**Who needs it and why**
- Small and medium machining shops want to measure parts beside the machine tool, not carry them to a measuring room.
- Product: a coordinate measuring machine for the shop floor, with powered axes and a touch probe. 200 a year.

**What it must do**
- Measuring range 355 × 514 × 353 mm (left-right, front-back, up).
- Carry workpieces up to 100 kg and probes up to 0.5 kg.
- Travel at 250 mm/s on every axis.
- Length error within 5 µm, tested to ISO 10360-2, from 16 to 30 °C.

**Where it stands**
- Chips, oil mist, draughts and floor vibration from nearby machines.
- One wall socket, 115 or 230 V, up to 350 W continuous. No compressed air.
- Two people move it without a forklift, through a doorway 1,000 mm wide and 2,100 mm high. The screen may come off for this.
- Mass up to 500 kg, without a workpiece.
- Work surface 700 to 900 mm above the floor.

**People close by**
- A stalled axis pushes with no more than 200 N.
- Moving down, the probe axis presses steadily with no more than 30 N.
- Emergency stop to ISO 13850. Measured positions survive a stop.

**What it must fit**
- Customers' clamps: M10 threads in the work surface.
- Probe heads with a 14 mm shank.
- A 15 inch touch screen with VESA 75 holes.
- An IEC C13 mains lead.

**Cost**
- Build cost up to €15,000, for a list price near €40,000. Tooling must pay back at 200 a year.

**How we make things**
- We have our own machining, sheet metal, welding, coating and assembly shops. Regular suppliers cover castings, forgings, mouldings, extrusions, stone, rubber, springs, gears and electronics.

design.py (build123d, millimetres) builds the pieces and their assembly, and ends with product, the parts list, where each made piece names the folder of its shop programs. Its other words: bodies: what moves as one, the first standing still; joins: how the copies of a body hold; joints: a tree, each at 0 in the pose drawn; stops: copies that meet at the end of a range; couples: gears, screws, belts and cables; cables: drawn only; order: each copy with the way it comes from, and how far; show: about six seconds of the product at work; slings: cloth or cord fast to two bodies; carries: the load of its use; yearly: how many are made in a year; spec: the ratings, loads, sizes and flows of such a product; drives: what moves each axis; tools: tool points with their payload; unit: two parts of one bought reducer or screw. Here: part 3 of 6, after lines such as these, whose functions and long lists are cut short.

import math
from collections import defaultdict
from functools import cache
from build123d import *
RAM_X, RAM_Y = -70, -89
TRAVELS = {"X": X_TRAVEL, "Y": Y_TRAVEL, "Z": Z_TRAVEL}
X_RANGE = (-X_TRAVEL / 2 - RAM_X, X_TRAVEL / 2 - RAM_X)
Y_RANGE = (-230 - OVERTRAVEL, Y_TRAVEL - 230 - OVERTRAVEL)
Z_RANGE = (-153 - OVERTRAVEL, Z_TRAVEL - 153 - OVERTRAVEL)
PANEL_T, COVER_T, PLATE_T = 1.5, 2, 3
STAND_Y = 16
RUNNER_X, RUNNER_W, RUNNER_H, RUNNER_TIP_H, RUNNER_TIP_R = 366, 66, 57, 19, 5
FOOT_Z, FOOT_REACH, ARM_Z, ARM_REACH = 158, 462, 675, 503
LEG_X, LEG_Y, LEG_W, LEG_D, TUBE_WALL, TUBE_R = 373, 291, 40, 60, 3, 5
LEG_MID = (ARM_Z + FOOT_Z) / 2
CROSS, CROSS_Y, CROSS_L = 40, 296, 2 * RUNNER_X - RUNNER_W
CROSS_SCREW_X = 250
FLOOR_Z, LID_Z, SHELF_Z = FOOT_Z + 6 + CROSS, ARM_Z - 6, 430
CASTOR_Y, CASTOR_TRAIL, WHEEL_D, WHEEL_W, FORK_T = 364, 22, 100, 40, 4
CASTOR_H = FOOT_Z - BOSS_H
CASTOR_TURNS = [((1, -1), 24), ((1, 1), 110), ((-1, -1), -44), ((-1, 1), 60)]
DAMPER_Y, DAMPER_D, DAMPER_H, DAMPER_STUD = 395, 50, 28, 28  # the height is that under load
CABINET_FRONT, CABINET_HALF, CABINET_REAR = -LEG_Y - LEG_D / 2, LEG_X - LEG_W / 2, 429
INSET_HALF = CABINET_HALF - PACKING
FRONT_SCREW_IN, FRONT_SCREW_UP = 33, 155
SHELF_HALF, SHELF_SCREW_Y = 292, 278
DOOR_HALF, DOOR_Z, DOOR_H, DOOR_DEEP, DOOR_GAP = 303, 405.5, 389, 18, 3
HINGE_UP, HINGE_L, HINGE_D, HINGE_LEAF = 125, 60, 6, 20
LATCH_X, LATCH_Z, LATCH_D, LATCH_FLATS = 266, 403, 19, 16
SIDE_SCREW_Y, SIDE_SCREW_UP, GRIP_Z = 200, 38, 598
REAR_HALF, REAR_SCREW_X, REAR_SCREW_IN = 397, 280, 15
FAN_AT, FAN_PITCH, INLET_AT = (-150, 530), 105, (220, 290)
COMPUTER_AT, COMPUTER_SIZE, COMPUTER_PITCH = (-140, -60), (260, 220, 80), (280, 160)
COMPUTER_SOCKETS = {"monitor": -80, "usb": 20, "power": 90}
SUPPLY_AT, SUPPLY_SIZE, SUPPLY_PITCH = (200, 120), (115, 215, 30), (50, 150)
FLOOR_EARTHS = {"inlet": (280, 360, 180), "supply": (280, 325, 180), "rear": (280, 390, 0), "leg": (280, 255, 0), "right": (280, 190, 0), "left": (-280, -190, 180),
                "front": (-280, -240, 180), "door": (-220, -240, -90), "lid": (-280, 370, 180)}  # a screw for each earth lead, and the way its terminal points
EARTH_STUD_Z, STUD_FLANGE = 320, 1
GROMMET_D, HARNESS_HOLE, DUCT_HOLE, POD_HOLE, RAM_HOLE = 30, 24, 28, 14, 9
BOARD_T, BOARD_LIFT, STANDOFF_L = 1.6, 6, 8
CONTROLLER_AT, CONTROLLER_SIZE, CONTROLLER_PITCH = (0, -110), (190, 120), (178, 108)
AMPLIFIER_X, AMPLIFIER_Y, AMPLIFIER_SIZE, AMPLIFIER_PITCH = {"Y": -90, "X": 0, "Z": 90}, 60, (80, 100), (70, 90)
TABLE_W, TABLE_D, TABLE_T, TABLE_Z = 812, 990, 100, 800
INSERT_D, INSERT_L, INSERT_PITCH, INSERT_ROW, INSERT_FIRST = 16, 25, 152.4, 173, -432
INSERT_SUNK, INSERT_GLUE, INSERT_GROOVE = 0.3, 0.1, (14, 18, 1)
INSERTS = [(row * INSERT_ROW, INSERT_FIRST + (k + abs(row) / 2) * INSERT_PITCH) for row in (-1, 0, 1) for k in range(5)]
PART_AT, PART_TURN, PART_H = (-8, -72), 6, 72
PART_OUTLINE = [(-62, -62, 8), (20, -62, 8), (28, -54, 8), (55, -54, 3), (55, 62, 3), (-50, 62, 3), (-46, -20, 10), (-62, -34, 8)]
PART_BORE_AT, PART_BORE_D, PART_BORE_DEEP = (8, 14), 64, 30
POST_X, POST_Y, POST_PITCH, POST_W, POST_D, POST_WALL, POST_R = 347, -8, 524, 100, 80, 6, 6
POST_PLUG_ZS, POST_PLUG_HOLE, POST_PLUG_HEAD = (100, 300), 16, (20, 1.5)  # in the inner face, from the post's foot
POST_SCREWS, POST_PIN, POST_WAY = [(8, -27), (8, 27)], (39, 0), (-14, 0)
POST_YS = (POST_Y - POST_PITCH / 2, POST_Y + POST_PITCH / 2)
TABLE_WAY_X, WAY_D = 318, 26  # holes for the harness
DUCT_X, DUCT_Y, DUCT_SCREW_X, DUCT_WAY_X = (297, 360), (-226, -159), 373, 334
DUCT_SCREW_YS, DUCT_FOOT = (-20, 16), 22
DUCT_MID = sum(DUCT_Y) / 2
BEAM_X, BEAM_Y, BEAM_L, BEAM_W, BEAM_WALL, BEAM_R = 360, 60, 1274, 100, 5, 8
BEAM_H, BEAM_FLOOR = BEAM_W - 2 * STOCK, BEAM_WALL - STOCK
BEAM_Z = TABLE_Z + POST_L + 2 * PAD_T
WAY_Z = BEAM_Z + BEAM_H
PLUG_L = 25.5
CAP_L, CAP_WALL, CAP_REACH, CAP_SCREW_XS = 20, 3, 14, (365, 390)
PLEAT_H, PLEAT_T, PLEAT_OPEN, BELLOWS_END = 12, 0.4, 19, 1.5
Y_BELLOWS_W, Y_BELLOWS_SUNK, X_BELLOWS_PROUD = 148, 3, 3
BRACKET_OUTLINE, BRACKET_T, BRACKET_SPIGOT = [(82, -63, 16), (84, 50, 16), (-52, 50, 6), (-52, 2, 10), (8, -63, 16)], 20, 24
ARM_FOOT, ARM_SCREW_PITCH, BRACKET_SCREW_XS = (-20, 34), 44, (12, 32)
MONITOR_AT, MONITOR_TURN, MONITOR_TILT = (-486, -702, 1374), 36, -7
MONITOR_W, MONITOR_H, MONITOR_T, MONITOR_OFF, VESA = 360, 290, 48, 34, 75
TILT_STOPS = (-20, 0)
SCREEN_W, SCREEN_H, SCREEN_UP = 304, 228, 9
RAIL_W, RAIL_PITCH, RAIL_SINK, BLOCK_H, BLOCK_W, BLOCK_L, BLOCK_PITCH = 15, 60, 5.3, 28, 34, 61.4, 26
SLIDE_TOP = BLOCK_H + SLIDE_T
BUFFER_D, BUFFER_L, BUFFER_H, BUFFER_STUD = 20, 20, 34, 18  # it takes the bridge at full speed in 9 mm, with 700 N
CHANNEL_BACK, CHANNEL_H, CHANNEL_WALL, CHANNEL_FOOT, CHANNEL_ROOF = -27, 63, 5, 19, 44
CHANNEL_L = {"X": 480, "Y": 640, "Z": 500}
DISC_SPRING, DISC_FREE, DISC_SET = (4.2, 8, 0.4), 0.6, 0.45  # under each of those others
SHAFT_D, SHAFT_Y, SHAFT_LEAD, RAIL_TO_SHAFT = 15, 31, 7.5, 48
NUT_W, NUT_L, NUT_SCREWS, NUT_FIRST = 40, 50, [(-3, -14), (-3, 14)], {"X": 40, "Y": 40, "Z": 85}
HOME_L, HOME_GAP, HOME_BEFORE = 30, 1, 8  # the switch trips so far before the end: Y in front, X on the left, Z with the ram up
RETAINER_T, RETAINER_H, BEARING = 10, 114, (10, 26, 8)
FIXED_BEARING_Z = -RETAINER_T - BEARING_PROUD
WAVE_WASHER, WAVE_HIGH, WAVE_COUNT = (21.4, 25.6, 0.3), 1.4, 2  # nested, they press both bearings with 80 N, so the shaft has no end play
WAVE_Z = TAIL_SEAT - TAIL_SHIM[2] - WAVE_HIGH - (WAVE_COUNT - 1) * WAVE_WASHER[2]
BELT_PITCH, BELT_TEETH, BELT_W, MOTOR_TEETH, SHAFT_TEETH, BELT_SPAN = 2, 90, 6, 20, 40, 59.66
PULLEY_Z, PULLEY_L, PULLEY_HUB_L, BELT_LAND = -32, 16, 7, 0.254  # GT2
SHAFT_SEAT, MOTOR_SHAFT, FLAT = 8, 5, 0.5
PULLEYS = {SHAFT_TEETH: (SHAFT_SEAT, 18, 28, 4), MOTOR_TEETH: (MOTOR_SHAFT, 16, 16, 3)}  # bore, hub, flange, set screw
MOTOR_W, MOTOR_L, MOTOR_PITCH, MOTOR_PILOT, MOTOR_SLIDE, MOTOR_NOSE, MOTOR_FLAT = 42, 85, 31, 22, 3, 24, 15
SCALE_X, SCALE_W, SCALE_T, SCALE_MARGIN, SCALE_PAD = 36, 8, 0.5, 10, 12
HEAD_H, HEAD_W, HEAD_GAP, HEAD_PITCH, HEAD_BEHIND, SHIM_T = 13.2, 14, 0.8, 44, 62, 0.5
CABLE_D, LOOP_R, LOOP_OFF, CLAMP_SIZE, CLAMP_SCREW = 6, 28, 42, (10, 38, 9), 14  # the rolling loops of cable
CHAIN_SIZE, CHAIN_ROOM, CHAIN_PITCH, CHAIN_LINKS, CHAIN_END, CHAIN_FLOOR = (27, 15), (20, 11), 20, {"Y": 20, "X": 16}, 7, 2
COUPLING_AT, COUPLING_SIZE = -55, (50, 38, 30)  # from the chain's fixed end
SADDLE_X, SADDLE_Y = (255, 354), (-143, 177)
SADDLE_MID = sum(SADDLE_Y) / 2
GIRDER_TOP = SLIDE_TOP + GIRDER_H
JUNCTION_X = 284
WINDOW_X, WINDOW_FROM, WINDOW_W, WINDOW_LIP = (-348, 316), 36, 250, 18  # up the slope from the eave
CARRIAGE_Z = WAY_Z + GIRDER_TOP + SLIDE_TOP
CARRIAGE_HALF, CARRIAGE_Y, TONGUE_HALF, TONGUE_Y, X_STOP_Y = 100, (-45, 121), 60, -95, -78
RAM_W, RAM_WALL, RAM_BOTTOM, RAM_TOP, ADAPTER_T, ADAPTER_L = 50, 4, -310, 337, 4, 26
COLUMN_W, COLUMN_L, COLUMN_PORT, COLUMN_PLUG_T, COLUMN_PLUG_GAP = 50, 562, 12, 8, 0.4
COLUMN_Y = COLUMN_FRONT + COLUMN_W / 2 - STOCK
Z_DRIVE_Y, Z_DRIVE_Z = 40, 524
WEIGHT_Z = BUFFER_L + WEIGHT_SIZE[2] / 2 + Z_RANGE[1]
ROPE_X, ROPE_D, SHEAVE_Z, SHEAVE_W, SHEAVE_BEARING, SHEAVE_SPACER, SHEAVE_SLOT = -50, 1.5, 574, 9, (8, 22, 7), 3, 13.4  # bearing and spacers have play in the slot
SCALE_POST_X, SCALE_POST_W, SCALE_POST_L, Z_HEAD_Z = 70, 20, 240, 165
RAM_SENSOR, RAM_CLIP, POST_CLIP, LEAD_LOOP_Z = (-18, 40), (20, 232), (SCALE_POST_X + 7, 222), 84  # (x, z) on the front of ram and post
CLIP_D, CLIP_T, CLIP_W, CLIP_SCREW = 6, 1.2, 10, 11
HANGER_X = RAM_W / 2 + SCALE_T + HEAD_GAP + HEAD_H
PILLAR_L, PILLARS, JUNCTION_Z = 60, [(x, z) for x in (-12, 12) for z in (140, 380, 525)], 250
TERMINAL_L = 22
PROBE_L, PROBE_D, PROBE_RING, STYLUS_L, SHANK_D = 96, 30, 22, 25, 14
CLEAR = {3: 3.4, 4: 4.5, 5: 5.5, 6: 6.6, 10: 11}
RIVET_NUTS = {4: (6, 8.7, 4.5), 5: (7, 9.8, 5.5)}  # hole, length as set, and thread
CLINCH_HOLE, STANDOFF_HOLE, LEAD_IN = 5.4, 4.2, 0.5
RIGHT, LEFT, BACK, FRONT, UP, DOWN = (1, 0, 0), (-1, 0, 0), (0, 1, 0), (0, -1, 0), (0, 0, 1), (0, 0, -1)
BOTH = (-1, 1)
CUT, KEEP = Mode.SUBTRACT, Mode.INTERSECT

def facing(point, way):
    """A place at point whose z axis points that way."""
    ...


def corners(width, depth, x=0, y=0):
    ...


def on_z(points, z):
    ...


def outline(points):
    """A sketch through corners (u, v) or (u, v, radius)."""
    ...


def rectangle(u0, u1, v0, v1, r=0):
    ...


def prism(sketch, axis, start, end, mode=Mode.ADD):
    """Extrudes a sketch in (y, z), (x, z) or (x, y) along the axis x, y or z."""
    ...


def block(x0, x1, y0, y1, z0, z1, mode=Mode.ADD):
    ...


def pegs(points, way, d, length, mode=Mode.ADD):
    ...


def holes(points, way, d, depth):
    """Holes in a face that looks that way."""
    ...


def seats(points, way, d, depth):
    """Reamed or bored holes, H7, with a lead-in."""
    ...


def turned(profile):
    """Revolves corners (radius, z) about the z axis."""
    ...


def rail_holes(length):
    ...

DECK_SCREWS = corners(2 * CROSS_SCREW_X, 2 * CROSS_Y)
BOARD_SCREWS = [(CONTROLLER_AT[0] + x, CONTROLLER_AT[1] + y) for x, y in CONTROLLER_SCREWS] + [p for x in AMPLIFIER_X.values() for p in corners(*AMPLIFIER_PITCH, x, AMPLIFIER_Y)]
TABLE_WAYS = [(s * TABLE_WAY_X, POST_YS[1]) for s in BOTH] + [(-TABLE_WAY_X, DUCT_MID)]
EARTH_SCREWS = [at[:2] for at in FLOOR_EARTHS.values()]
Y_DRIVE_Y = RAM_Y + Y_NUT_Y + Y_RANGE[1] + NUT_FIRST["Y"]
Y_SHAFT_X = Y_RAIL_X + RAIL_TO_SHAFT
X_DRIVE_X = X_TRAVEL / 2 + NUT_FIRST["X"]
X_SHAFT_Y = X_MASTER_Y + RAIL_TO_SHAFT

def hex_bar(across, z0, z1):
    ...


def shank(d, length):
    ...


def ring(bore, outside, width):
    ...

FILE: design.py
@cache
def make_dowel(d, length):
    r, c = d / 2, d / 10
    with BuildPart() as pin:
        turned([(0, 0), (r - c, 0), (r, c), (r, length - c), (r - c, length), (0, length)])
    return pin.part


@cache
def make_nut(d, across, high):
    with BuildPart() as nut:
        add(hex_bar(across, 0, high))
        holes([(0, 0, high)], UP, d, high)
    return nut.part


@cache
def make_nylon_insert_nut():
    with BuildPart() as nut:
        add(hex_bar(7, 0, 3.2))
        turned([(0, 3.2), (3.3, 3.2), (2.8, 5), (0, 5)])
        holes([(0, 0, 5)], UP, 4, 5)
    return nut.part


@cache
def make_rivet_nut(d):  # as set: its neck has folded to a collar behind the wall
    hole, length, thread = RIVET_NUTS[d]
    r, neck = hole / 2, 0.58 * d
    with BuildPart() as nut:
        turned([(neck, 0), (r + 0.45, 0), (r, -0.45), (r, -TUBE_WALL), (r + 0.9, -TUBE_WALL), (r + 0.9, thread - length), (r, thread - length),
                (r, -length), (d / 2, -length), (d / 2, thread - length), (neck, thread - length)])
    return nut.part


@cache
def make_weld_stud():
    with BuildPart() as stud:
        turned([(0, 0), (2.75, 0), (2.75, STUD_FLANGE), (2, STUD_FLANGE), (2, 9.6), (1.6, 10), (0, 10)])
    return stud.part


@cache
def make_clinch_nut():
    with BuildPart() as nut:
        turned([(2, -0.9), (CLINCH_HOLE / 2, -0.9), (CLINCH_HOLE / 2, 0), (3.95, 0), (3.95, 2), (2, 2)])
    return nut.part


@cache
def make_standoff():
    return ring(3, STANDOFF_HOLE, STANDOFF_L)


@cache
def make_pillar(d, across, length, stud):
    with BuildPart() as pillar:
        add(hex_bar(across, 0, length))
        turned([*shank(d, stud), (d / 2, 0), (0, 0)])
        holes([(0, 0, length)], UP, d, min(length - 1, 2 * d))
    return pillar.part


@cache
def make_spacer(bore, outside, length):
    return ring(bore, outside, length)


@cache
def make_disc_spring():  # unloaded; the screw's head presses it to DISC_SET
    bore, outside, t = DISC_SPRING
    with BuildPart() as disc:
        turned([(outside / 2, 0), (outside / 2, t), (bore / 2, DISC_FREE), (bore / 2, DISC_FREE - t)])
    return disc.part


@cache
def make_wave_washer():  # at its working height; it is 3.2 high when free
    (bore, outside, t), turns = WAVE_WASHER, [math.radians(a) for a in range(0, 360, 10)]
    inner, outer = (Edge.make_spline([(d / 2 * math.cos(a), d / 2 * math.sin(a), (WAVE_HIGH - t) * (1 + math.cos(3 * a)) / 2) for a in turns], periodic=True) for d in (bore, outside))
    with BuildPart() as washer:
        extrude(Face.make_surface_from_curves(inner, outer), amount=t, dir=UP)
    return washer.part


@cache
def make_p_clip():
    """Drawn closed; it grips two leads that run along y."""
    r = CLIP_D / 2
    with BuildPart() as clip:
        block(0, CLIP_SCREW + 5, -CLIP_W / 2, CLIP_W / 2, 0, 2 * CLIP_T)
        pegs([(0, -CLIP_W / 2, r + CLIP_T)], BACK, CLIP_D + 2 * CLIP_T, CLIP_W)
        holes([(0, CLIP_W / 2, r + CLIP_T)], BACK, CLIP_D, CLIP_W)
        holes([(CLIP_SCREW, 0, 0)], DOWN, 4.4, 2 * CLIP_T)
    return clip.part


def race(bearing):
    return round(bearing[0] + 0.32 * (bearing[1] - bearing[0]), 1)


@cache
def make_inner_ring(bearing):
    return ring(bearing[0], race(bearing), bearing[2])


@cache
def make_outer_ring(bearing):
    (_, outside, width), near = bearing, race(bearing) / 2 + 0.05
    lip = outside / 2 - 0.12 * (outside - bearing[0])
    with BuildPart() as outer:
        turned([(near, 0.3), (lip, 0.3), (lip, 0), (outside / 2, 0), (outside / 2, width), (lip, width), (lip, width - 0.3), (near, width - 0.3)])
    return outer.part


# ---------------------------------------------------------------- bought units of the stand

AXLE = (CASTOR_TRAIL, 0, WHEEL_D / 2 - CASTOR_H)


@cache
def make_castor_head():
    with BuildPart() as head:
        turned([(0, -15.4), (11, -15.4), (11, -13.4), (8, -13.4), (8, -9), (29, -9), (29, -4, 2), (17, 0), (8, 0), (8, 24), (7, 25), (0, 25)])
    return head.part


@cache
def make_castor_fork():
    (x, _, z), inner, top = AXLE, WHEEL_W / 2 + 2, -9.2
    with BuildPart() as fork:
        pegs([(0, 0, top)], DOWN, 58, FORK_T)
        for s in BOTH:
            prism(outline([(-21, top), (21, top), (40, top - 18, 6), (x + 13, z - 12, 11), (x - 12, z - 12, 11), (-21, top - 22, 10)]), "y", s * inner, s * (inner + FORK_T))
        pegs([(x, -inner - 8, z)], BACK, 14, 2 * inner + 16)
        pegs([(x, -inner, z)], BACK, 14, 2 * inner, CUT)
        pegs([(x, -inner, z)], BACK, 8, 2 * inner)
        prism(outline([(24, -16), (62, -18, 8), (98, -14), (100, -28), (64, -30, 8), (24, -24)]), "y", -inner, inner)  # the brake's pedal, released
        holes([(0, 0, top)], UP, 16.2, FORK_T)
    return fork.part


@cache
def make_castor_tyre():
    r, w = WHEEL_D / 2, WHEEL_W / 2
    with BuildPart() as tyre:
        turned([(r - 18, -w), (r, -w, 11), (r, w, 11), (r - 18, w)])
    return tyre.part


@cache
def make_castor_hub():
    r, w = WHEEL_D / 2 - 18, WHEEL_W / 2
    with BuildPart() as hub:
        turned([(4.1, -w - 1.8), (11, -w - 1.8), (13, -8), (r - 4, -8), (r - 3, -w), (r, -w), (r, w), (r - 3, w), (r - 4, 8), (13, 8), (11, w + 1.8), (4.1, w + 1.8)])
    return hub.part


@cache
def make_damper():  # its upper stud centres in a hole of the granite
    r = DAMPER_D / 2
    with BuildPart() as damper:
        turned([*shank(10, DAMPER_STUD), (5, 0), (r, 0), (r, DAMPER_H), (5, DAMPER_H), *[(x, DAMPER_H - z) for x, z in shank(10, DAMPER_STUD)[::-1]]])
    return damper.part


def hinge_leaf(side, knuckles):
    """Side 1 lies on the door. The pin is part of the fixed leaf."""
    with BuildPart() as leaf:
        block(side * (HINGE_D / 2 + 0.2), side * HINGE_LEAF, PANEL_T, 2 * PANEL_T, -HINGE_L / 2, HINGE_L / 2)
        for z0, z1 in knuckles:
            pegs([(0, 0, z0)], UP, HINGE_D, z1 - z0)
            block(0, side * HINGE_D, PANEL_T, 2 * PANEL_T, z0, z1)
        pegs([(0, 0, -HINGE_L / 2)], UP, 3 + 0.1 * (side > 0), HINGE_L, CUT if side > 0 else Mode.ADD)
    return leaf.part


@cache
def make_hinge_fixed_leaf():
    return hinge_leaf(-1, [(-HINGE_L / 2, -12), (12, HINGE_L / 2)])


@cache
def make_hinge_door_leaf():
    return hinge_leaf(1, [(-11.9, 11.9)])


CAM_BACK = DOOR_DEEP + PANEL_T


@cache
def make_latch_body():
    with BuildPart() as body:
        turned([(4.1, 1 - CAM_BACK), (LATCH_D / 2, 1 - CAM_BACK), (LATCH_D / 2, 0), (16, 0), (15, 10, 3), (4.1, 10)])
        for s in BOTH:
            block(s * LATCH_FLATS / 2, s * LATCH_D, -LATCH_D, LATCH_D, -CAM_BACK, 0, CUT)
    return body.part


@cache
def make_latch_handle():
    with BuildPart() as handle:
        turned([(0, -CAM_BACK), (4, -CAM_BACK), (4, 10.2), (10, 10.2), (9, 32), (0, 32)])
        prism(outline([(-7, 32, 6), (-11, 4, 20), (-6, -44, 5), (6, -44, 5), (11, 4, 20), (7, 32, 6)]), "z", 28, 40)
        fillet(handle.faces().sort_by(Axis.Z)[-1].edges(), 3)
        block(-3, 3, -3, 3, -CAM_BACK - 2.5, -CAM_BACK)
        holes([(0, 0, -CAM_BACK - 2.5)], DOWN, 4, 10)
    return handle.part


@cache
def make_latch_cam():
    with BuildPart() as cam:
        prism(rectangle(-9, 35, -8, 8, 4), "z", -CAM_BACK - 2.5, -CAM_BACK)
        chamfer(cam.faces().sort_by(Axis.Z)[-1].edges(), 1.2)  # runs up on the jamb's lip
        block(-3.05, 3.05, -3.05, 3.05, -CAM_BACK - 2.5, -CAM_BACK, CUT)
    return cam.part


@cache
def make_computer():  # fanless, its sockets to the rear
    w, d, h = COMPUTER_SIZE
    with BuildPart() as computer:
        block(-w / 2, w / 2, -d / 2, d / 2, 0, h)
        prism(rectangle(-w / 2 - 20, w / 2 + 20, -d / 2 + 15, d / 2 - 15, 5), "z", 0, 2)
        with Locations((0, 0, h)), GridLocations(20, 1, 12, 1):
            Box(12, d, 20, mode=CUT)
        holes(on_z(corners(*COMPUTER_PITCH), 2), UP, CLEAR[4], 2)
        for x in COMPUTER_SOCKETS.values():
            block(x - 10, x + 10, d / 2, d / 2 + 4, 24, 36)
    return computer.part


def terminal_x(k):
    """The supply's nine terminals: live, neutral, earth, three of 0 V, three of 24 V."""
    return SUPPLY_SIZE[0] / 2 - 7.75 - 9.5 * k


@cache
def make_supply():
    w, d, h = SUPPLY_SIZE
    with BuildPart() as supply:
        block(-w / 2, w / 2, -d / 2, d / 2 - 17, 0, h)
        block(-w / 2, w / 2, -d / 2, d / 2, 0, 1.5)
        block(terminal_x(-0.6), terminal_x(8.6), d / 2 - 17, d / 2 - 2, 0, h - 13)
        for k in range(10):
            block(terminal_x(k - 0.5) - 0.75, terminal_x(k - 0.5) + 0.75, d / 2 - 17, d / 2 - 2, 0, h - 5)
        pegs([(terminal_x(k), d / 2 - 8.5, h - 13) for k in range(9)], UP, 6.6, 2.5)
        block(terminal_x(-0.6), terminal_x(8.6), d / 2 - 17, d / 2, h - 5, h - 0.5)  # the terminals' cover, which only the wires pass
        block(terminal_x(-0.6), terminal_x(8.6), d / 2 - 2, d / 2, 0, h - 0.5)
        holes([(terminal_x(k), d / 2, h - 10) for k in range(9)], BACK, 3.5, 2)
        holes([(0, 38 - d / 2, h)], UP, 60, 1)
        with Locations((0, 26, h)), GridLocations(1, 12, 1, 9):
            Box(90, 4, 2, mode=CUT)
        holes(on_z(corners(*SUPPLY_PITCH), 0), DOWN, 4, 4)
    return supply.part


@cache
def make_fan():
    with BuildPart() as fan:
        for z in (0, 21):
            prism(rectangle(-60, 60, -60, 60, 6), "z", z, z + 4)
        pegs([(0, 0, 0)], UP, 119.6, 25)
        pegs(on_z(corners(FAN_PITCH, FAN_PITCH), 0), UP, 10, 25)
        holes([(0, 0, 25)], UP, 115.6, 25)
        pegs([(0, 0, 0)], UP, 42, 24.5)
        block(-59, 59, -2, 2, 0, 3.4)
        block(-2, 2, -59, 59, 0, 3.4)
        with PolarLocations(37, 7), Locations(Location((0, 0, 14), (40, 0, 0))):
            Box(38, 26, 1.2)
        holes(on_z(corners(FAN_PITCH, FAN_PITCH), 25), UP, 4.3, 25)
    return fan.part

@cache
def make_fan_filter():
    with BuildPart() as guard:
        prism(rectangle(-61, 61, -61, 61, 6), "z", 0, PLATE_T)
        pegs([(0, 0, 0)], UP, 120, 9)
        holes([(0, 0, 0)], DOWN, 114, 7)
        with Locations((0, 0, 8)), GridLocations(1, 8, 1, 10):
            Box(80, 5, 2, mode=CUT)
        holes(on_z(corners(FAN_PITCH, FAN_PITCH), 0), DOWN, CLEAR[4], PLATE_T)
    return guard.part


INLET_TABS = {"live": (-4, 17.5), "neutral": (4, 17.5), "earth": (0, -11.5)}


@cache
def make_inlet():  # IEC 60320 C14
    with BuildPart() as inlet:
        prism(rectangle(-15.5, 15.5, -25.75, 25.75, 2), "z", 0, 3)
        prism(rectangle(-13.55, 13.55, -23.55, 23.55, 2.3), "z", -24, 0)
        prism(outline([(-12.3, -21.8), (12.3, -21.8), (12.3, -10.2), (7.3, -5.2), (-7.3, -5.2), (-12.3, -10.2)]), "z", -13.5, 3, CUT)
        for x, y in ((-7, -15.5), (7, -15.5), (0, -11.5)):
            block(x - 1, x + 1, y - 2, y + 2, -14, 1.5)
        for x, y in INLET_TABS.values():
            block(x - 0.4, x + 0.4, y - 2.4, y + 2.4, -32, -24)
        prism(outline([(-8.8, 3), (-8.8, 4), (0, 3.8), (8.8, 6.5), (8.8, 3)]), "y", 7.7, 20.3)  # rocker
        block(-12, 12, -3.7, 4.3, 3, 3.6)  # fuse drawer
        for s in BOTH:
            prism(outline([(s * 13.2, -PANEL_T - 0.1), (s * 14.45, -PANEL_T - 0.1), (s * 13.2, -PANEL_T - 7)]), "y", -4, 4)
    return inlet.part


@cache
def make_inlet_boot():  # covers the live tabs, and is stretched 0.2 a side over the inlet
    with BuildPart() as boot:
        prism(rectangle(-15, 15, -25, 25, 3.75), "z", -41.5, -12)
        prism(rectangle(-13.35, 13.35, -23.35, 23.35, 2.1), "z", -40, -12, CUT)
        holes(on_z(INLET_TABS.values(), -40), UP, 4, 1.5)
    return boot.part


@cache
def make_ring_terminal():
    with BuildPart() as terminal:
        prism(rectangle(-4.25, 12, -4.25, 4.25, 4), "z", 0, 0.8)
        pegs([(8, 0, 2.6)], RIGHT, 4.9, 10.5)
        holes([(0, 0, 0)], DOWN, 4.3, 0.8)
    return terminal.part


@cache
def make_grommet():
    r = GROMMET_D / 2
    with BuildPart() as grommet:
        turned([(r - 3, -2), (r + 3.5, -2, 1), (r + 3.5, 0), (r, 0), (r, PANEL_T), (r + 3.5, PANEL_T), (r + 3.5, PANEL_T + 2, 1), (r - 3, PANEL_T + 2)])
    return grommet.part


@cache
def make_cable_bush(d):
    """Lines a hole that cables pass; its flange lies on z = 0."""
    r = d / 2
    with BuildPart() as bush:
        turned([(r - 1, 1.5), (r + 0.8, 1.5), (r + 0.8, 0), (r, 0), (r, -6), (r - 1, -6)])
    return bush.part


# ---------------------------------------------------------------- bought units of the table and the beams

POST_BOLTS = [(s * (POST_X + x), y0 + y) for s in BOTH for y0 in POST_YS for x, y in POST_SCREWS]
POST_PINS = [(s * (POST_X + POST_PIN[0]), y) for s in BOTH for y in POST_YS]
DUCT_SCREWS = [(-DUCT_SCREW_X, DUCT_MID + y) for y in DUCT_SCREW_YS]
DAMPERS = corners(2 * RUNNER_X, 2 * DAMPER_Y, 0, STAND_Y)


@cache
def make_granite():
    """Lapped and drilled by the stone works; its top lies on z = 0."""
    with BuildPart() as granite:
        block(-TABLE_W / 2, TABLE_W / 2, -TABLE_D / 2, TABLE_D / 2, -TABLE_T, 0)
        chamfer(granite.edges(), 2)
        holes(on_z(INSERTS, 0), UP, INSERT_D, INSERT_L + INSERT_SUNK)
        holes(on_z(POST_BOLTS, 0), UP, CLEAR[10], TABLE_T)
        holes(on_z(POST_PINS, 0), UP, 8 + INSERT_GLUE, 10)
        holes(on_z(TABLE_WAYS, 0), UP, WAY_D, TABLE_T)
        holes(on_z(DUCT_SCREWS, 0), UP, 4, 12)  # threads in the stone works' own inserts
        holes(on_z(DAMPERS, ARM_Z + DAMPER_H - TABLE_Z), UP, DAMPER_D + 6, DAMPER_H)
        holes(on_z(DAMPERS, ARM_Z + DAMPER_H - TABLE_Z), DOWN, CLEAR[10], DAMPER_STUD + 4)
    return granite.part


@cache
def make_test_part():
    with BuildPart() as part:
        prism(outline(PART_OUTLINE), "z", 0, PART_H)
        seats([(*PART_BORE_AT, PART_H)], UP, PART_BORE_D, PART_BORE_DEEP)
        holes([(-46, -46, PART_H), (-24, 48, PART_H), (43, 50, PART_H), (0, -44, PART_H)], UP, 11, 20)
        holes([(41, -54, 44)], FRONT, 18, 20)
    return part.part


@cache
def make_post_plug():  # its three thin ribs are larger than the hole, and bend as it goes in
    r, (head, high) = POST_PLUG_HOLE / 2 - 0.5, POST_PLUG_HEAD
    ribs = [p for z in (-1, -2.8, -4.6) for p in ((r, z), (r + 0.75, z), (r + 0.75, z - 0.5), (r, z - 1))]
    with BuildPart() as plug:
        turned([(0, high), (head / 2, high, 1), (head / 2, 0), (r, 0), *ribs, (r, -POST_WALL), (r - 1, -POST_WALL), (r - 1, 0), (0, 0)])
    return plug.part


@cache
def make_beam_plug():  # its ribs are drawn as squeezed
    def slice_of(inset, z0, z1, mode=Mode.ADD):
        prism(rectangle(inset - BEAM_W / 2, BEAM_W / 2 - inset, inset - BEAM_W / 2, BEAM_W / 2 - inset, max(BEAM_R - inset, 1)), "z", z0, z1, mode)

    with BuildPart() as plug:
        prism(rectangle(-BEAM_W / 2, BEAM_W / 2, -BEAM_H / 2, BEAM_H / 2, BEAM_R), "z", 0, PLUG_L)
        fillet(plug.faces().sort_by(Axis.Z)[-1].edges(), 6)
        slice_of(BEAM_WALL + 1.2, -10, 0)
        for z in (-9, -6, -3):
            slice_of(BEAM_WALL, z, z + 1)
        slice_of(BEAM_WALL + 3.5, -10, PLUG_L - 4, CUT)
    return plug.part


@cache
def make_stop_button_body():
    with BuildPart() as body:
        turned([(0, -13), (11, -13), (11, 0), (14.75, 0), (14.75, 11, 1.2), (9.2, 11), (9.2, 5), (0, 5)])
    return body.part


@cache
def make_stop_button_head():
    with BuildPart() as head:
        turned([(0, 10.2), (9, 10.2), (9, 20), (15, 20, 1.5), (15, 39, 9.5), (0, 39)])
    return head.part


@cache
def make_stop_button_contacts():
    with BuildPart() as contacts:
        prism(rectangle(-14.75, 14.75, -14.75, 14.75, 2), "z", -19, -13)
        for s in BOTH:
            block(s * 0.15, s * 9.85, -19, 19, -47, -19)
        holes(on_z(corners(10, 28), -47), DOWN, 6.5, 1)
    return contacts.part


@cache
def make_part_socket():  # M8, A-coded, for the temperature sensor that is laid on the work
    with BuildPart() as socket:
        turned([(0, -15), (2.5, -15), (2.5, -12), (5, -12), (5, 0), (6.5, 0), (6.5, 3), (4, 3), (4, -4), (2.7, -4), (2.7, 2.5), (0, 2.5)])
        with Locations((0, 0, 2.5)), PolarLocations(1.7, 3, 30):
            Hole(0.5, 6)
    return socket.part


BRACKET_FACE = Vector(-BEAM_X + ARM_FOOT[0], BEAM_Y - BEAM_L / 2 - CAP_L - 1 - BRACKET_T, BEAM_Z + BEAM_H / 2 + ARM_FOOT[1])


@cache
def make_monitor_arm():
    knee, top = Vector(0, -26, 0), Vector(MONITOR_AT) - BRACKET_FACE - (0, 0, 20)
    strut = top - (0, 0, 14) - knee
    with BuildPart() as arm:
        prism(rectangle(-30, 30, -13, 13, 5), "y", -6, 0)
        pegs([(0, -6, 0)], FRONT, 22, 30)
        pegs([knee], strut, 16, strut.length)
        pegs([top], DOWN, 32, 28)
        holes([top], UP, 12.2, 12)
        holes([(s * ARM_SCREW_PITCH / 2, 0, 0) for s in BOTH], BACK, CLEAR[6], 6)
    return arm.part


@cache
def make_monitor_yoke():
    """This and the next three pieces: from the point where swivel and tilt cross."""
    with BuildPart() as yoke:
        turned([(0, -31.8), (6, -31.8), (6, -20), (16, -20), (16, -14), (0, -14)])
        for s in BOTH:
            prism(outline([(-10, -15), (10, -15), (10, 10, 9), (-10, 10, 9)]), "x", s * 7, s * 12)
        pegs([(-14, 0, 0)], RIGHT, 8, 28)
    return yoke.part


TILT_PIN = (Rot(-TILT_STOPS[0], 0, 0) * Pos(0, 12, -8)).position


@cache
def make_monitor_plate():
    """The toe of its tongue ends the tilt one way, and a pin through its heel the other."""
    half = VESA / 2 + 7
    with BuildPart() as plate:
        prism(rectangle(-half, half, -half, half, 7), "y", -MONITOR_OFF, PLATE_T - MONITOR_OFF)
        prism(outline([(1 - MONITOR_OFF, -10), (-14, -10), (-14, -14), (-10, -14), (-8, -10), (6, -10), (19, -7.5, 4), (19, 10, 9), (1 - MONITOR_OFF, 10)]), "x", -7, 7)
        holes([TILT_PIN + (7, 0, 0)], RIGHT, 4, 14)
        holes([(7, 0, 0)], RIGHT, 8.1, 14)
        holes([(x, -MONITOR_OFF, z) for x, z in corners(VESA, VESA)], FRONT, CLEAR[4], PLATE_T)
    return plate.part


MONITOR_FACE = -MONITOR_OFF - MONITOR_T


@cache
def make_monitor():
    w, h = MONITOR_W / 2, MONITOR_H / 2
    with BuildSketch() as bezel:
        with BuildLine():
            Polyline((-w, 10 - h), (-w, h), (w, h), (w, 10 - h))
            ThreePointArc((w, 10 - h), (0, -h - 4), (-w, 10 - h))
        make_face()
        fillet(bezel.vertices(), 5)
    with BuildSketch() as wave:  # the crease above the buttons
        with BuildLine():
            for lift in (0, 3):
                Spline(*[(x * w, z + lift - h) for x, z in ((-1, 24), (-0.45, 15), (0, 26), (0.45, 15), (1, 24))])
            for s in BOTH:
                Line((s * w, 24 - h), (s * w, 27 - h))
        make_face()
    with BuildPart() as monitor:
        prism(bezel.sketch, "y", MONITOR_FACE, MONITOR_FACE + 20)
        chamfer(monitor.faces().sort_by(Axis.Y)[0].edges(), 2.5)
        with BuildSketch(Plane.XZ.offset(-MONITOR_FACE - 20)):
            RectangleRounded(MONITOR_W - 30, MONITOR_H - 40, 40)
        extrude(amount=20 - MONITOR_T, taper=45)
        prism(rectangle(-SCREEN_W / 2 - 1, SCREEN_W / 2 + 1, SCREEN_UP - SCREEN_H / 2 - 1, SCREEN_UP + SCREEN_H / 2 + 1), "y", MONITOR_FACE, MONITOR_FACE + 7, CUT)
        prism(wave.sketch, "y", MONITOR_FACE, MONITOR_FACE + 2, CUT)
        pegs([(x, MONITOR_FACE, 12 - h) for x in (-36, -20, -4, 12, 36)], FRONT, 8, 1)
        holes([(x, -MONITOR_OFF, z) for x, z in corners(VESA, VESA)], BACK, 4, 8)  # VESA 75
    return monitor.part


@cache
def make_screen():
    with BuildPart() as screen:
        block(-SCREEN_W / 2, SCREEN_W / 2, MONITOR_FACE + 4, MONITOR_FACE + 7, SCREEN_UP - SCREEN_H / 2, SCREEN_UP + SCREEN_H / 2)
    return screen.part


# ---------------------------------------------------------------- bought units of the axes

def rail_section(play=0):
    w, waist = RAIL_W / 2 + play, 5.5 + play
    half = [(w, -play), (w, 6.75), (waist, 8.7), (waist, 10.2), (w, 12), (w, 14.25 + play), (w - 0.75, RAIL_W + play)]
    return outline(half + [(-y, z) for y, z in half[::-1]])


@cache
def make_rail(length):
    with BuildPart() as rail:
        prism(rail_section(), "x", -length / 2, length / 2)
        with Locations(*[(x, 0, RAIL_W) for x in rail_holes(length)]):
            CounterBoreHole(CLEAR[4] / 2, 3.75, RAIL_SINK)
    return rail.part


@cache
def make_ball_block():
    with BuildPart() as carriage:
        block(-19.7, 19.7, -BLOCK_W / 2, BLOCK_W / 2, 4.3, BLOCK_H)
        block(-BLOCK_L / 2, BLOCK_L / 2, 0.5 - BLOCK_W / 2, BLOCK_W / 2 - 0.5, 4.3, BLOCK_H - 1.2)
        prism(rail_section(0.05), "x", -BLOCK_L, BLOCK_L, CUT)
        holes(on_z(corners(BLOCK_PITCH, BLOCK_PITCH), BLOCK_H), UP, 4, 5)
    return carriage.part


@cache
def make_drive_shaft(axis):
    """Hardened and ground; it comes with its nut and with its ends machined."""
    r, journal, seat, length, shoulder = SHAFT_D / 2, BEARING[0] / 2, SHAFT_SEAT / 2, CHANNEL_L[axis] + WAVE_Z - BEARING[2], FIXED_BEARING_Z + BEARING[2]
    with BuildPart() as shaft:
        turned([(0, PULLEY_Z), (seat - 0.5, PULLEY_Z), (seat, PULLEY_Z + 0.5), (seat, PULLEY_Z + PULLEY_L), (journal, PULLEY_Z + PULLEY_L), (journal, shoulder), (r, shoulder),
                (r, length), (journal, length), (journal, length + BEARING[2] - 0.5), (journal - 0.5, length + BEARING[2]), (0, length + BEARING[2])])
        block(seat - FLAT, seat, -seat, seat, PULLEY_Z, PULLEY_Z + PULLEY_HUB_L + 2, CUT)
    return shaft.part


@cache
def make_ring_nut():
    with BuildPart() as nut:
        prism(rectangle(-NUT_W / 2, NUT_W / 2, -NUT_W / 2, NUT_W / 2, 2), "z", -NUT_L / 2, NUT_L / 2)
        holes([(0, 0, NUT_L / 2)], UP, SHAFT_D + 0.1, NUT_L)
        holes([(NUT_W / 2, y, z) for y, z in NUT_SCREWS], RIGHT, 4, 8)
    return nut.part


@cache
def make_motor():
    """With the encoder under its rear cap; the face lies on z = 0 and the shaft points to -z."""
    with BuildPart() as motor:
        block(-MOTOR_W / 2, MOTOR_W / 2, -MOTOR_W / 2, MOTOR_W / 2, 0, MOTOR_L - 20)
        chamfer(motor.edges().filter_by(Axis.Z), 3)
        pegs([(0, 0, MOTOR_L - 20)], UP, MOTOR_W - 4, 20)
        pegs([(0, 0, 0)], DOWN, MOTOR_PILOT, 2)
        holes([(0, 0, -2)], DOWN, MOTOR_SHAFT + 0.1, 62.2)
        holes(on_z(corners(MOTOR_PITCH, MOTOR_PITCH), 0), DOWN, 3, 4.5)
    return motor.part


@cache
def make_motor_rotor():
    r = MOTOR_SHAFT / 2
    with BuildPart() as rotor:
        turned([(0, -MOTOR_NOSE), (r - 0.4, -MOTOR_NOSE), (r, 0.4 - MOTOR_NOSE), (r, 60), (0, 60)])
        block(r - FLAT, r, -r, r, -MOTOR_NOSE, MOTOR_FLAT - MOTOR_NOSE, CUT)
    return rotor.part


def pitch_radius(teeth):
    return teeth * BELT_PITCH / (2 * math.pi)


@cache
def make_pulley(teeth):
    bore, hub, flange, screw = PULLEYS[teeth]
    tips = pitch_radius(teeth) - BELT_LAND
    with BuildPart() as pulley:
        pegs([(0, 0, 0)], UP, hub, PULLEY_HUB_L)
        pegs([(0, 0, PULLEY_HUB_L), (0, 0, PULLEY_L - 1)], UP, flange, 1)
        with BuildSketch(Plane.XY.offset(PULLEY_HUB_L + 1)):
            Circle(tips)
            with PolarLocations(tips, teeth):
                Polygon((0.3, 0.72), (-0.5, 0.54), (-0.75, 0.25), (-0.75, -0.25), (-0.5, -0.54), (0.3, -0.72), align=None, mode=CUT)
        extrude(amount=PULLEY_L - PULLEY_HUB_L - 2)
        holes([(0, 0, 0)], DOWN, bore, PULLEY_L)
        for way in (RIGHT, BACK):
            pegs([(0, 0, PULLEY_HUB_L / 2)], way, screw, hub, CUT)
    return pulley.part


BELT_LEAN = math.asin((pitch_radius(SHAFT_TEETH) - pitch_radius(MOTOR_TEETH)) / BELT_SPAN)
BELT_RUN = BELT_SPAN * math.cos(BELT_LEAN)


def belt_point(s, out):
    """The point s along the belt from where it leaves the large pulley, and that far outside its cords."""
    large, small, a = pitch_radius(SHAFT_TEETH), pitch_radius(MOTOR_TEETH), BELT_LEAN
    wrap = small * (math.pi - 2 * a)
    if s < BELT_RUN:
        return (large + out) * math.sin(a) + s * math.cos(a), (large + out) * math.cos(a) - s * math.sin(a)
    if s < BELT_RUN + wrap:
        t = math.pi / 2 - a - (s - BELT_RUN) / small
        return BELT_SPAN + (small + out) * math.cos(t), (small + out) * math.sin(t)
    if s < 2 * BELT_RUN + wrap:
        x, y = belt_point(2 * BELT_RUN + wrap - s - 1e-9, out)
        return x, -y
    t = a - math.pi / 2 - (s - 2 * BELT_RUN - wrap) / large
    return (large + out) * math.cos(t), (large + out) * math.sin(t)


@cache
def make_belt():
    tooth = [(-0.62, 0), (-0.25, 0.7), (0.25, 0.7), (0.62, 0)]
    back = 0.376
    near, far = belt_point(0, back), belt_point(BELT_RUN, back)
    with BuildPart() as belt:
        with BuildSketch():
            with BuildLine():
                Line(near, far)
                ThreePointArc(far, (BELT_SPAN + pitch_radius(MOTOR_TEETH) + back, 0), (far[0], -far[1]))
                Line((far[0], -far[1]), (near[0], -near[1]))
                ThreePointArc((near[0], -near[1]), (-pitch_radius(SHAFT_TEETH) - back, 0), near)
            make_face()
            add(outline([belt_point((k + 0.5) * BELT_PITCH + u, -BELT_LAND - deep) for k in range(BELT_TEETH) for u, deep in tooth]), mode=CUT)
        extrude(amount=BELT_W / 2, both=True)
    return belt.part


@cache
def make_scale(travel):
    with BuildPart() as tape:
        block(-SCALE_W / 2, SCALE_W / 2, -travel / 2 - SCALE_MARGIN, travel / 2 + SCALE_MARGIN, 0, SCALE_T)
    return tape.part


@cache
def make_read_head():
    with BuildPart() as head:
        prism(rectangle(-HEAD_W / 2, HEAD_W / 2, -HEAD_PITCH / 2 - 4, HEAD_PITCH / 2 + 4, 2), "z", 0, PLATE_T)
        prism(rectangle(-HEAD_W / 2, HEAD_W / 2, -18, 18, 1.5), "z", 0, HEAD_H)
        block(-3, 3, -8, 8, HEAD_H - 0.5, HEAD_H, CUT)
        holes([(0, s * HEAD_PITCH / 2, 0) for s in BOTH], DOWN, CLEAR[3], PLATE_T)
    return head.part


@cache
def make_home_switch():
    with BuildPart() as switch:
        turned([(0, 0), (3.5, 0), (4, 0.5), (4, HOME_L - 4), (2.5, HOME_L), (0, HOME_L)])
    return switch.part


@cache
def make_heat_sensor():
    with BuildPart() as sensor:
        prism(rectangle(-5, 5, -8, 8, 2), "z", 0, 5)
    return sensor.part


@cache
def make_buffer():
    r = BUFFER_D / 2
    with BuildPart() as buffer:
        turned([*shank(6, BUFFER_STUD), (3, 0), (r, 0), (r, BUFFER_L, 2), (0, BUFFER_L)])
    return buffer.part


@cache
def make_rope_stud():
    with BuildPart() as stud:
        turned([*shank(5, 10), (2.5, 0), (1.8, 0), (1.8, TERMINAL_L), (0, TERMINAL_L)])
        add(hex_bar(8, 0, 4))
    return stud.part


@cache
def make_chain_end():
    """An energy chain's end bracket, with the first half link."""
    wide, high = CHAIN_SIZE
    with BuildPart() as bracket:
        prism(rectangle(-wide / 2, wide / 2, 0, high), "x", CHAIN_END, CHAIN_END + CHAIN_PITCH / 2)
        prism(rectangle(-CHAIN_ROOM[0] / 2, CHAIN_ROOM[0] / 2, CHAIN_FLOOR, CHAIN_FLOOR + CHAIN_ROOM[1]), "x", CHAIN_END, CHAIN_END + CHAIN_PITCH / 2, CUT)
        block(-CHAIN_END, CHAIN_END, -CLAMP_SIZE[1] / 2, CLAMP_SIZE[1] / 2, 0, CHAIN_FLOOR)
        holes([(0, s * CLAMP_SCREW, 0) for s in BOTH], DOWN, CLEAR[4], CHAIN_FLOOR)
    return bracket.part


@cache
def make_harness_coupling():
    """The cables part here, so that a chain is changed with its own cables, and bridge and tower are wired on the bench."""
    long, wide, high = COUPLING_SIZE
    with BuildPart() as coupling:
        prism(rectangle(-long / 2, long / 2, -wide / 2, wide / 2, 2), "z", 0, high)
        holes([(0, s * CLAMP_SCREW, 0) for s in BOTH], DOWN, CLEAR[4], high)
    return coupling.part


# ---------------------------------------------------------------- bellows and probe

def pleats(length, longest):
    """The section of a bellows from x = 0 to length, crests on z = 0, with pleats enough for its longest."""
    count = math.ceil(longest / PLEAT_OPEN)
    step = (length - 2 * BELLOWS_END) / (2 * count)
    drop = PLEAT_T * math.hypot(step, PLEAT_H) / step
    line = [(BELLOWS_END + k * step, (drop - PLEAT_H) * (1 - k % 2)) for k in range(2 * count + 1)]
    return outline(line + [(x, z - drop) for x, z in line[::-1]])


def bellows_ends(length, width, deep):
    for x in (0, length - BELLOWS_END):
        block(x, x + BELLOWS_END, -width / 2, width / 2, -deep, 0)


Y_BELLOWS = {"front": (BEAM_Y - BEAM_L / 2 + CAP_REACH, RAM_Y + SADDLE_Y[0] - COVER_T, Y_RANGE[1]), "rear": (RAM_Y + SADDLE_Y[1] + COVER_T, BEAM_Y + BEAM_L / 2 - CAP_REACH, -Y_RANGE[0])}
X_BELLOWS = {"left": (WINDOW_X[0], RAM_X - CARRIAGE_HALF - COVER_T, X_RANGE[1]), "right": (RAM_X + CARRIAGE_HALF + COVER_T, WINDOW_X[1], -X_RANGE[0])}


@cache
def make_y_bellows(which):
    start, end, more = Y_BELLOWS[which]
    with BuildPart() as bellows:
        prism(pleats(end - start, end - start + more), "y", -Y_BELLOWS_W / 2, Y_BELLOWS_W / 2)
        bellows_ends(end - start, Y_BELLOWS_W, PLEAT_H)
    return bellows.part


@cache
def make_x_bellows(which):
    """The crests of its pleats ride on the window's edges."""
    (start, end, more), half = X_BELLOWS[which], WINDOW_W / 2
    with BuildPart() as bellows:
        prism(pleats(end - start, end - start + more), "y", -half - 6, half + 6)
        for s in BOTH:
            block(0, end - start, s * (half - 1), s * (half + 6), -PLEAT_H, -X_BELLOWS_PROUD, CUT)
        bellows_ends(end - start, WINDOW_W - 6, PLEAT_H + 3)
    return bellows.part


@cache
def make_probe_head():
    """A manual head with its touch-trigger probe and its lock knob."""
    r, s = PROBE_D / 2, SHANK_D / 2 - 0.01
    with BuildPart() as head:
        turned([(0, 28), (s - 0.5, 28), (s, 27.5), (s, 0), (r - 1, 0), (r - 1, -32), (r, -36), (r, -58, 20), (r - 2, -66), (r - 2, PROBE_RING - PROBE_L), (0, PROBE_RING - PROBE_L)])
        pegs([(0, 0, -22)], RIGHT, 12, r + 3)
        with Locations(facing((r + 7, 0, -22), RIGHT)):
            Cylinder(15, 12)
        fillet(head.faces().sort_by(Axis.X)[-1].edges(), 4)
    return head.part


@cache
def make_probe_ring():
    return ring(8, PROBE_D - 4, 4)


@cache
def make_probe_module():
    r = PROBE_D / 2 - 2
    with BuildPart() as module:
        turned([(1.5, 0), (r - 5, 0), (r, 6, 3), (r, PROBE_RING - 4), (0, PROBE_RING - 4), (0, 5), (1.5, 5)])
    return module.part


@cache
def make_stylus():
    with BuildPart() as stylus:
        turned([(0, 4), (1.5, 4), (1.5, 0), (2, 0), (2, -3), (0.9, -6), (0.9, 2.7 - STYLUS_L), (0.5, 2.7 - STYLUS_L), (0.5, 1 - STYLUS_L), (0, 1 - STYLUS_L)])
    return stylus.part


@cache
def make_ruby():
    with BuildPart() as ball:
        Sphere(1.5)
        block(-2, 2, -2, 2, 1.2, 2, CUT)
        holes([(0, 0, 1.2)], UP, 1.04, 1.8)  # bonded on the stem's spigot
    return ball.part


# ---------------------------------------------------------------- where the copies go, and in which order

PLACES, BODIES, JOINS = defaultdict(list), defaultdict(list), []
ORIGIN = Location()
STAND = Pos(0, STAND_Y, 0)
DOOR = STAND * Pos(0, CABINET_FRONT, DOOR_Z)
BRIDGE = Pos(0, RAM_Y, WAY_Z)
CARRIAGE = Pos(RAM_X, RAM_Y, CARRIAGE_Z)
DRIVES = {"Y": Location(Plane((-Y_SHAFT_X, Y_DRIVE_Y, WAY_Z), x_dir=RIGHT, z_dir=FRONT)),
          "X": BRIDGE * Location(Plane((X_DRIVE_X, X_SHAFT_Y, GIRDER_TOP), x_dir=FRONT, z_dir=LEFT)),
          "Z": CARRIAGE * Location(Plane((CHANNEL_BACK - COLUMN_W / 2, Z_DRIVE_Y, Z_DRIVE_Z), x_dir=LEFT, z_dir=DOWN))}
NUT_AT = {"Y": NUT_FIRST["Y"] + Y_RANGE[1], "X": NUT_FIRST["X"] + X_RANGE[1], "Z": NUT_FIRST["Z"] - Z_RANGE[0]}
SIDE_TURN = {1: ORIGIN, -1: Rot(0, 0, 180)}  # the left side's pieces are the right side's, turned round
SWIVEL = Pos(MONITOR_AT) * Rot(0, 0, MONITOR_TURN)
MONITOR = SWIVEL * Rot(MONITOR_TILT, 0, 0)
LATCH = DOOR * Pos(LATCH_X, 0, LATCH_Z - DOOR_Z) * Rot(90, 0, 0)
INLET = STAND * Location(Plane((INLET_AT[0], CABINET_REAR, INLET_AT[1]), x_dir=LEFT, z_dir=BACK))
FAN = STAND * Location(Plane((FAN_AT[0], CABINET_REAR, FAN_AT[1]), x_dir=LEFT, z_dir=BACK))
EARTH_POINTS = {name: STAND * Pos(x, y, FLOOR_Z + PANEL_T) * Rot(0, 0, turn) for name, (x, y, turn) in FLOOR_EARTHS.items()}
EARTH_STUDS = {name: STAND * Location(Plane(at, x_dir=lead, z_dir=way)) for name, at, way, lead in (  # welded to the inside of each painted piece
    ("rear", (FLOOR_EARTHS["rear"][0], CABINET_REAR - PANEL_T, EARTH_STUD_Z), FRONT, DOWN),
    ("leg", (CABINET_HALF, LEG_Y, EARTH_STUD_Z), LEFT, DOWN),
    ("right", (RUNNER_X + RUNNER_W / 2, FLOOR_EARTHS["right"][1], EARTH_STUD_Z), LEFT, DOWN),
    ("left", (-RUNNER_X - RUNNER_W / 2, FLOOR_EARTHS["left"][1], EARTH_STUD_Z), RIGHT, DOWN),
    ("front", ((-CABINET_HALF - DOOR_HALF) / 2, CABINET_FRONT + PANEL_T, DOOR_Z), BACK, DOWN),
    ("door", (35 - DOOR_HALF, CABINET_FRONT + PANEL_T, DOOR_Z), BACK, DOWN),
    ("lid", (*FLOOR_EARTHS["lid"][:2], LID_Z), DOWN, LEFT))}
SHEAVE = CARRIAGE * facing((ROPE_X / 2, 0, SHEAVE_Z), FRONT)
WEIGHT = CARRIAGE * Pos(0, 0, WEIGHT_Z)
BOARD_Z = SHELF_Z - PANEL_T + STANDOFF_L
CONTROLLER = STAND * Pos(*CONTROLLER_AT, BOARD_Z)
AMPLIFIERS = {axis: STAND * Pos(x, AMPLIFIER_Y, BOARD_Z) for axis, x in AMPLIFIER_X.items()}
BRIDGE_BOARD = BRIDGE * Pos(JUNCTION_X, SADDLE_MID, SLIDE_TOP + BOARD_LIFT)
TOWER_BOARD = CARRIAGE * Location(Plane((0, COLUMN_Y + COLUMN_W / 2 + BOARD_LIFT, JUNCTION_Z), x_dir=LEFT, z_dir=BACK))
CASTORS = [STAND * Pos(i * RUNNER_X, j * CASTOR_Y, CASTOR_H) * Rot(0, 0, turn) for (i, j), turn in CASTOR_TURNS]
HEADS = {axis: DRIVES[axis] * Location(Plane((SCALE_X, SLIDE_TOP + SHIM_T + PLATE_T, NUT_AT[axis] + HEAD_BEHIND), x_dir=RIGHT, z_dir=BACK)) for axis in "XY"}
HEADS["Z"] = CARRIAGE * Location(Plane((HANGER_X, 0, Z_HEAD_Z), x_dir=BACK, z_dir=LEFT))
SCALE_AT = {axis: NUT_FIRST[axis] + HEAD_BEHIND + TRAVELS[axis] / 2 for axis in "XY"}
SCALE_SENSORS = {axis: [DRIVES[axis] * Location(Plane((SCALE_X, CHANNEL_H, at + s * 0.3 * TRAVELS[axis]), x_dir=RIGHT, z_dir=BACK)) for s in BOTH]
                 for axis, at in SCALE_AT.items()}  # over the scale, at its warm and its cold end
CLIPS = [CARRIAGE * Location(Plane((x, -half, z), x_dir=LEFT, z_dir=FRONT)) for (x, z), half in ((RAM_CLIP, RAM_W / 2), (POST_CLIP, SCALE_POST_W / 2))]
HEAT_SENSORS = {"ram": CARRIAGE * Location(Plane((RAM_SENSOR[0], -RAM_W / 2, RAM_SENSOR[1]), x_dir=RIGHT, z_dir=FRONT)),
                "post": CARRIAGE * Location(Plane((SCALE_POST_X, SCALE_POST_W / 2, SCALE_POST_L / 2), x_dir=LEFT, z_dir=BACK)),
                "table": Pos(-200, POST_YS[1], TABLE_Z - TABLE_T) * Rot(180, 0, 90)}


def point(frame, p=(0, 0, 0)):
    return [round(v, 3) for v in (frame * Pos(p)).position]


def toward(frame, way):
    return [round(v, 5) for v in (frame * Pos(way)).position - frame.position]


def copies(body, piece, *places):
    """Gives a piece more copies on that body, and returns their names."""
    names = [f"{piece}-{len(PLACES[piece]) + k + 1}" for k in range(len(places))]
    PLACES[piece] += places
    BODIES[body] += names
    return names


def put(names, way=UP, travel=60):
    return {"put": names, "from": list(way), "travel": travel}


def fit(body, piece, places, way=UP, travel=60):
    return put(copies(body, piece, *places), way, travel)


def screws(body, piece, frame, points, way, travel=30):
    """Screws, nuts or pins that sit on points of a frame and come from that way."""
    return fit(body, piece, [frame * facing(p, way) for p in points], toward(frame, way), travel)


def through(step, *moves):
    """A step whose way out goes on round corners."""
    return {"put": step["put"], "path": [[v * step["travel"] for v in step["from"]], *map(list, moves)]}


def joined(step, other, how):
    JOINS.extend([name, other, how] for name in step["put"])
    return step


def group(name, steps, way, travel):
    return [{"group": name, "steps": steps}, put(["@" + name], way, travel)]


def last(piece, back=0):
    return f"{piece}-{len(PLACES[piece]) - back}"


def packing(piece, frame, points, way, *moves):
    """Washers that lie on points of a face, slid in edgewise behind a flange."""
    return {"put": copies("frame", piece, *[frame * facing(p, way) for p in points]), "path": [toward(frame, move) for move in moves]}


def earth_stud(name, piece, body="frame"):
    stud = EARTH_STUDS[name]
    return [joined(fit(body, "Weld stud", [stud], toward(stud, UP), 15), piece, "weld"), fit(body, "Ring terminal", [stud * Pos(0, 0, STUD_FLANGE)], toward(stud, UP), 15),
            screws(body, "Washer M4", stud, [(0, 0, STUD_FLANGE + 0.8)], UP, 15), screws(body, "Lock nut M4", stud, [(0, 0, STUD_FLANGE + 1.6)], UP, 15)]


def rivet_nuts(d, piece, frame, points, way):
    return joined(screws("frame", f"Rivet nut M{d}", frame, points, way, 15), piece, "crimp")


def weld_stand():
    feet = {s: STAND * Pos(s * RUNNER_X, 0, FOOT_Z) * SIDE_TURN[s] for s in BOTH}
    arms = {s: STAND * Pos(s * RUNNER_X, 0, ARM_Z) * SIDE_TURN[s] * Rot(180, 0, 0) for s in BOTH}
    tubes = {z: [STAND * Pos(0, j * CROSS_Y, z - CROSS / 2) for j in BOTH] for z in (FLOOR_Z, LID_Z)}
    steps = [fit("frame", "Foot runner", [feet[-1]]), fit("frame", "Cross tube", tubes[FLOOR_Z], RIGHT), fit("frame", "Foot runner", [feet[1]], RIGHT)]
    steps += [fit("frame", "Leg", [STAND * Pos(s * LEG_X, j * LEG_Y, LEG_MID) * SIDE_TURN[s] * Rot(180 * (s != j), 0, 0) for s in BOTH for j in BOTH], UP, 80)]
    steps += [fit("frame", "Arm runner", arms.values(), UP, 80), fit("frame", "Cross tube", tubes[LID_Z], UP, 80)]
    for k, s in enumerate(BOTH, 1):
        JOINS.extend([f"{runner} runner-{k}", f"Leg-{2 * k - j}", "weld"] for runner in ("Foot", "Arm") for j in (0, 1))
        JOINS.extend([f"{runner} runner-{k}", f"Cross tube-{j}", "weld"] for runner, j in (("Foot", 1), ("Foot", 2), ("Arm", 3), ("Arm", 4)))
        steps += [joined(fit("frame", "Castor doubler", [STAND * Pos(s * RUNNER_X, j * CASTOR_Y, FOOT_Z + PLATE_T) for j in BOTH]), f"Foot runner-{k}", "weld")]
        JOINS.extend([f"Castor boss-{2 * k - j}", f"Castor doubler-{2 * k - j}", "weld"] for j in (0, 1))
        for runner, socket, y, z, frame in (("Foot", "Castor boss", CASTOR_Y, FOOT_Z, feet[s]), ("Arm", "Damper boss", DAMPER_Y, ARM_Z - PLATE_T, arms[s])):
            steps += [joined(fit("frame", socket, [STAND * Pos(s * RUNNER_X, j * y, z) for j in BOTH], DOWN), f"{runner} runner-{k}", "weld")]
            steps += [joined(fit("frame", f"{runner} cap", [frame * SIDE_TURN[j] for j in BOTH], toward(frame, UP)), f"{runner} runner-{k}", "weld")]
    steps += earth_stud("leg", "Leg-4")
    for k, s in enumerate(BOTH, 1):
        steps += [rivet_nuts(4, f"{runner} runner-{k}", frames[s], [(RUNNER_W / 2, j * SIDE_SCREW_Y, SIDE_SCREW_UP) for j in BOTH], RIGHT) for runner, frames in (("Foot", feet), ("Arm", arms))]
        front = [(s * CABINET_HALF, CABINET_FRONT + FRONT_SCREW_IN, LEG_MID + j * FRONT_SCREW_UP) for j in BOTH]
        steps += [rivet_nuts(5, f"Leg-{2 * k - (j < 0)}", STAND, [(s * CABINET_HALF, j * SHELF_SCREW_Y, LEG_MID)] + front * (j < 0), (-s, 0, 0)) for j in BOTH]
    for k, tube in enumerate(tubes[FLOOR_Z] + tubes[LID_Z], 1):
        steps += [rivet_nuts(5, f"Cross tube-{k}", tube, [(s * CROSS_SCREW_X, 0, CROSS / 2) for s in BOTH], UP)]
    for k, castor in enumerate(CASTORS, 1):
        wheel = castor * facing(AXLE, BACK)
        steps += [put(copies("frame", "Castor head", castor) + copies(f"castor {k}", "Castor fork", castor) + copies(f"wheel {k}", "Castor hub", wheel) + copies(f"wheel {k}", "Castor tyre", wheel), DOWN)]
    return steps + [fit("frame", "Damper", [Pos(x, y, ARM_Z) for x, y in DAMPERS])]

def fit_electrics():
    floor, top, rear = STAND * Pos(0, 0, FLOOR_Z), PANEL_T, CABINET_REAR - 2 * PANEL_T
    steps = group("floor", [
        fit("frame", "Floor", [floor]),
        joined(screws("frame", "Clinch nut", floor, on_z(corners(*COMPUTER_PITCH, *COMPUTER_AT) + EARTH_SCREWS, 0), DOWN), "Floor-1", "press"),
        joined(screws("frame", "Clinch nut", floor, [(s * REAR_SCREW_X, rear, REAR_SCREW_IN) for s in BOTH], FRONT), "Floor-1", "press"),
        fit("frame", "Power supply", [floor * Pos(*SUPPLY_AT, top)]),
        screws("frame", "Button screw M4x5", floor, on_z(corners(*SUPPLY_PITCH, *SUPPLY_AT), 0), DOWN),
        fit("frame", "Computer", [floor * Pos(*COMPUTER_AT, top)]),
        screws("frame", "Button screw M4x8", floor, on_z(corners(*COMPUTER_PITCH, *COMPUTER_AT), top + 2), UP),
        fit("frame", "Ring terminal", EARTH_POINTS.values()),
        screws("frame", "Button screw M4x8", floor, on_z(EARTH_SCREWS, top + 0.8), UP)], UP, 20)
    steps[-1] = through(steps[-1], (0, 800, 0))
    steps += [through(screws("frame", "Button screw M5x12", floor, on_z(DECK_SCREWS, top), UP, 150), (0, 900, 0))]
    steps += group("shelf", [
        fit("frame", "Shelf", [STAND * Pos(0, 0, SHELF_Z) * Rot(0, 180, 0)]),
        joined(fit("frame", "Standoff", [STAND * Pos(x, y, SHELF_Z - PANEL_T) for x, y in BOARD_SCREWS], DOWN), "Shelf-1", "press"),
        fit("frame", "Controller board", [CONTROLLER]),
        fit("frame", "Amplifier board", AMPLIFIERS.values()),
        screws("frame", "Button screw M3x6", STAND, on_z(BOARD_SCREWS, BOARD_Z + BOARD_T), UP)], BACK, 750)
    for s in BOTH:
        steps += [packing("Washer M5", STAND, [(s * CABINET_HALF, j * SHELF_SCREW_Y, LEG_MID) for j in BOTH], (-s, 0, 0), (0, 0, -60), (-30 * s, 0, 0), (0, 900, 0)),
                  through(screws("frame", "Button screw M5x12", STAND, [(s * (INSET_HALF - PANEL_T), j * SHELF_SCREW_Y, LEG_MID) for j in BOTH], (-s, 0, 0)), (0, 0, -60), (0, 900, 0))]
    return steps
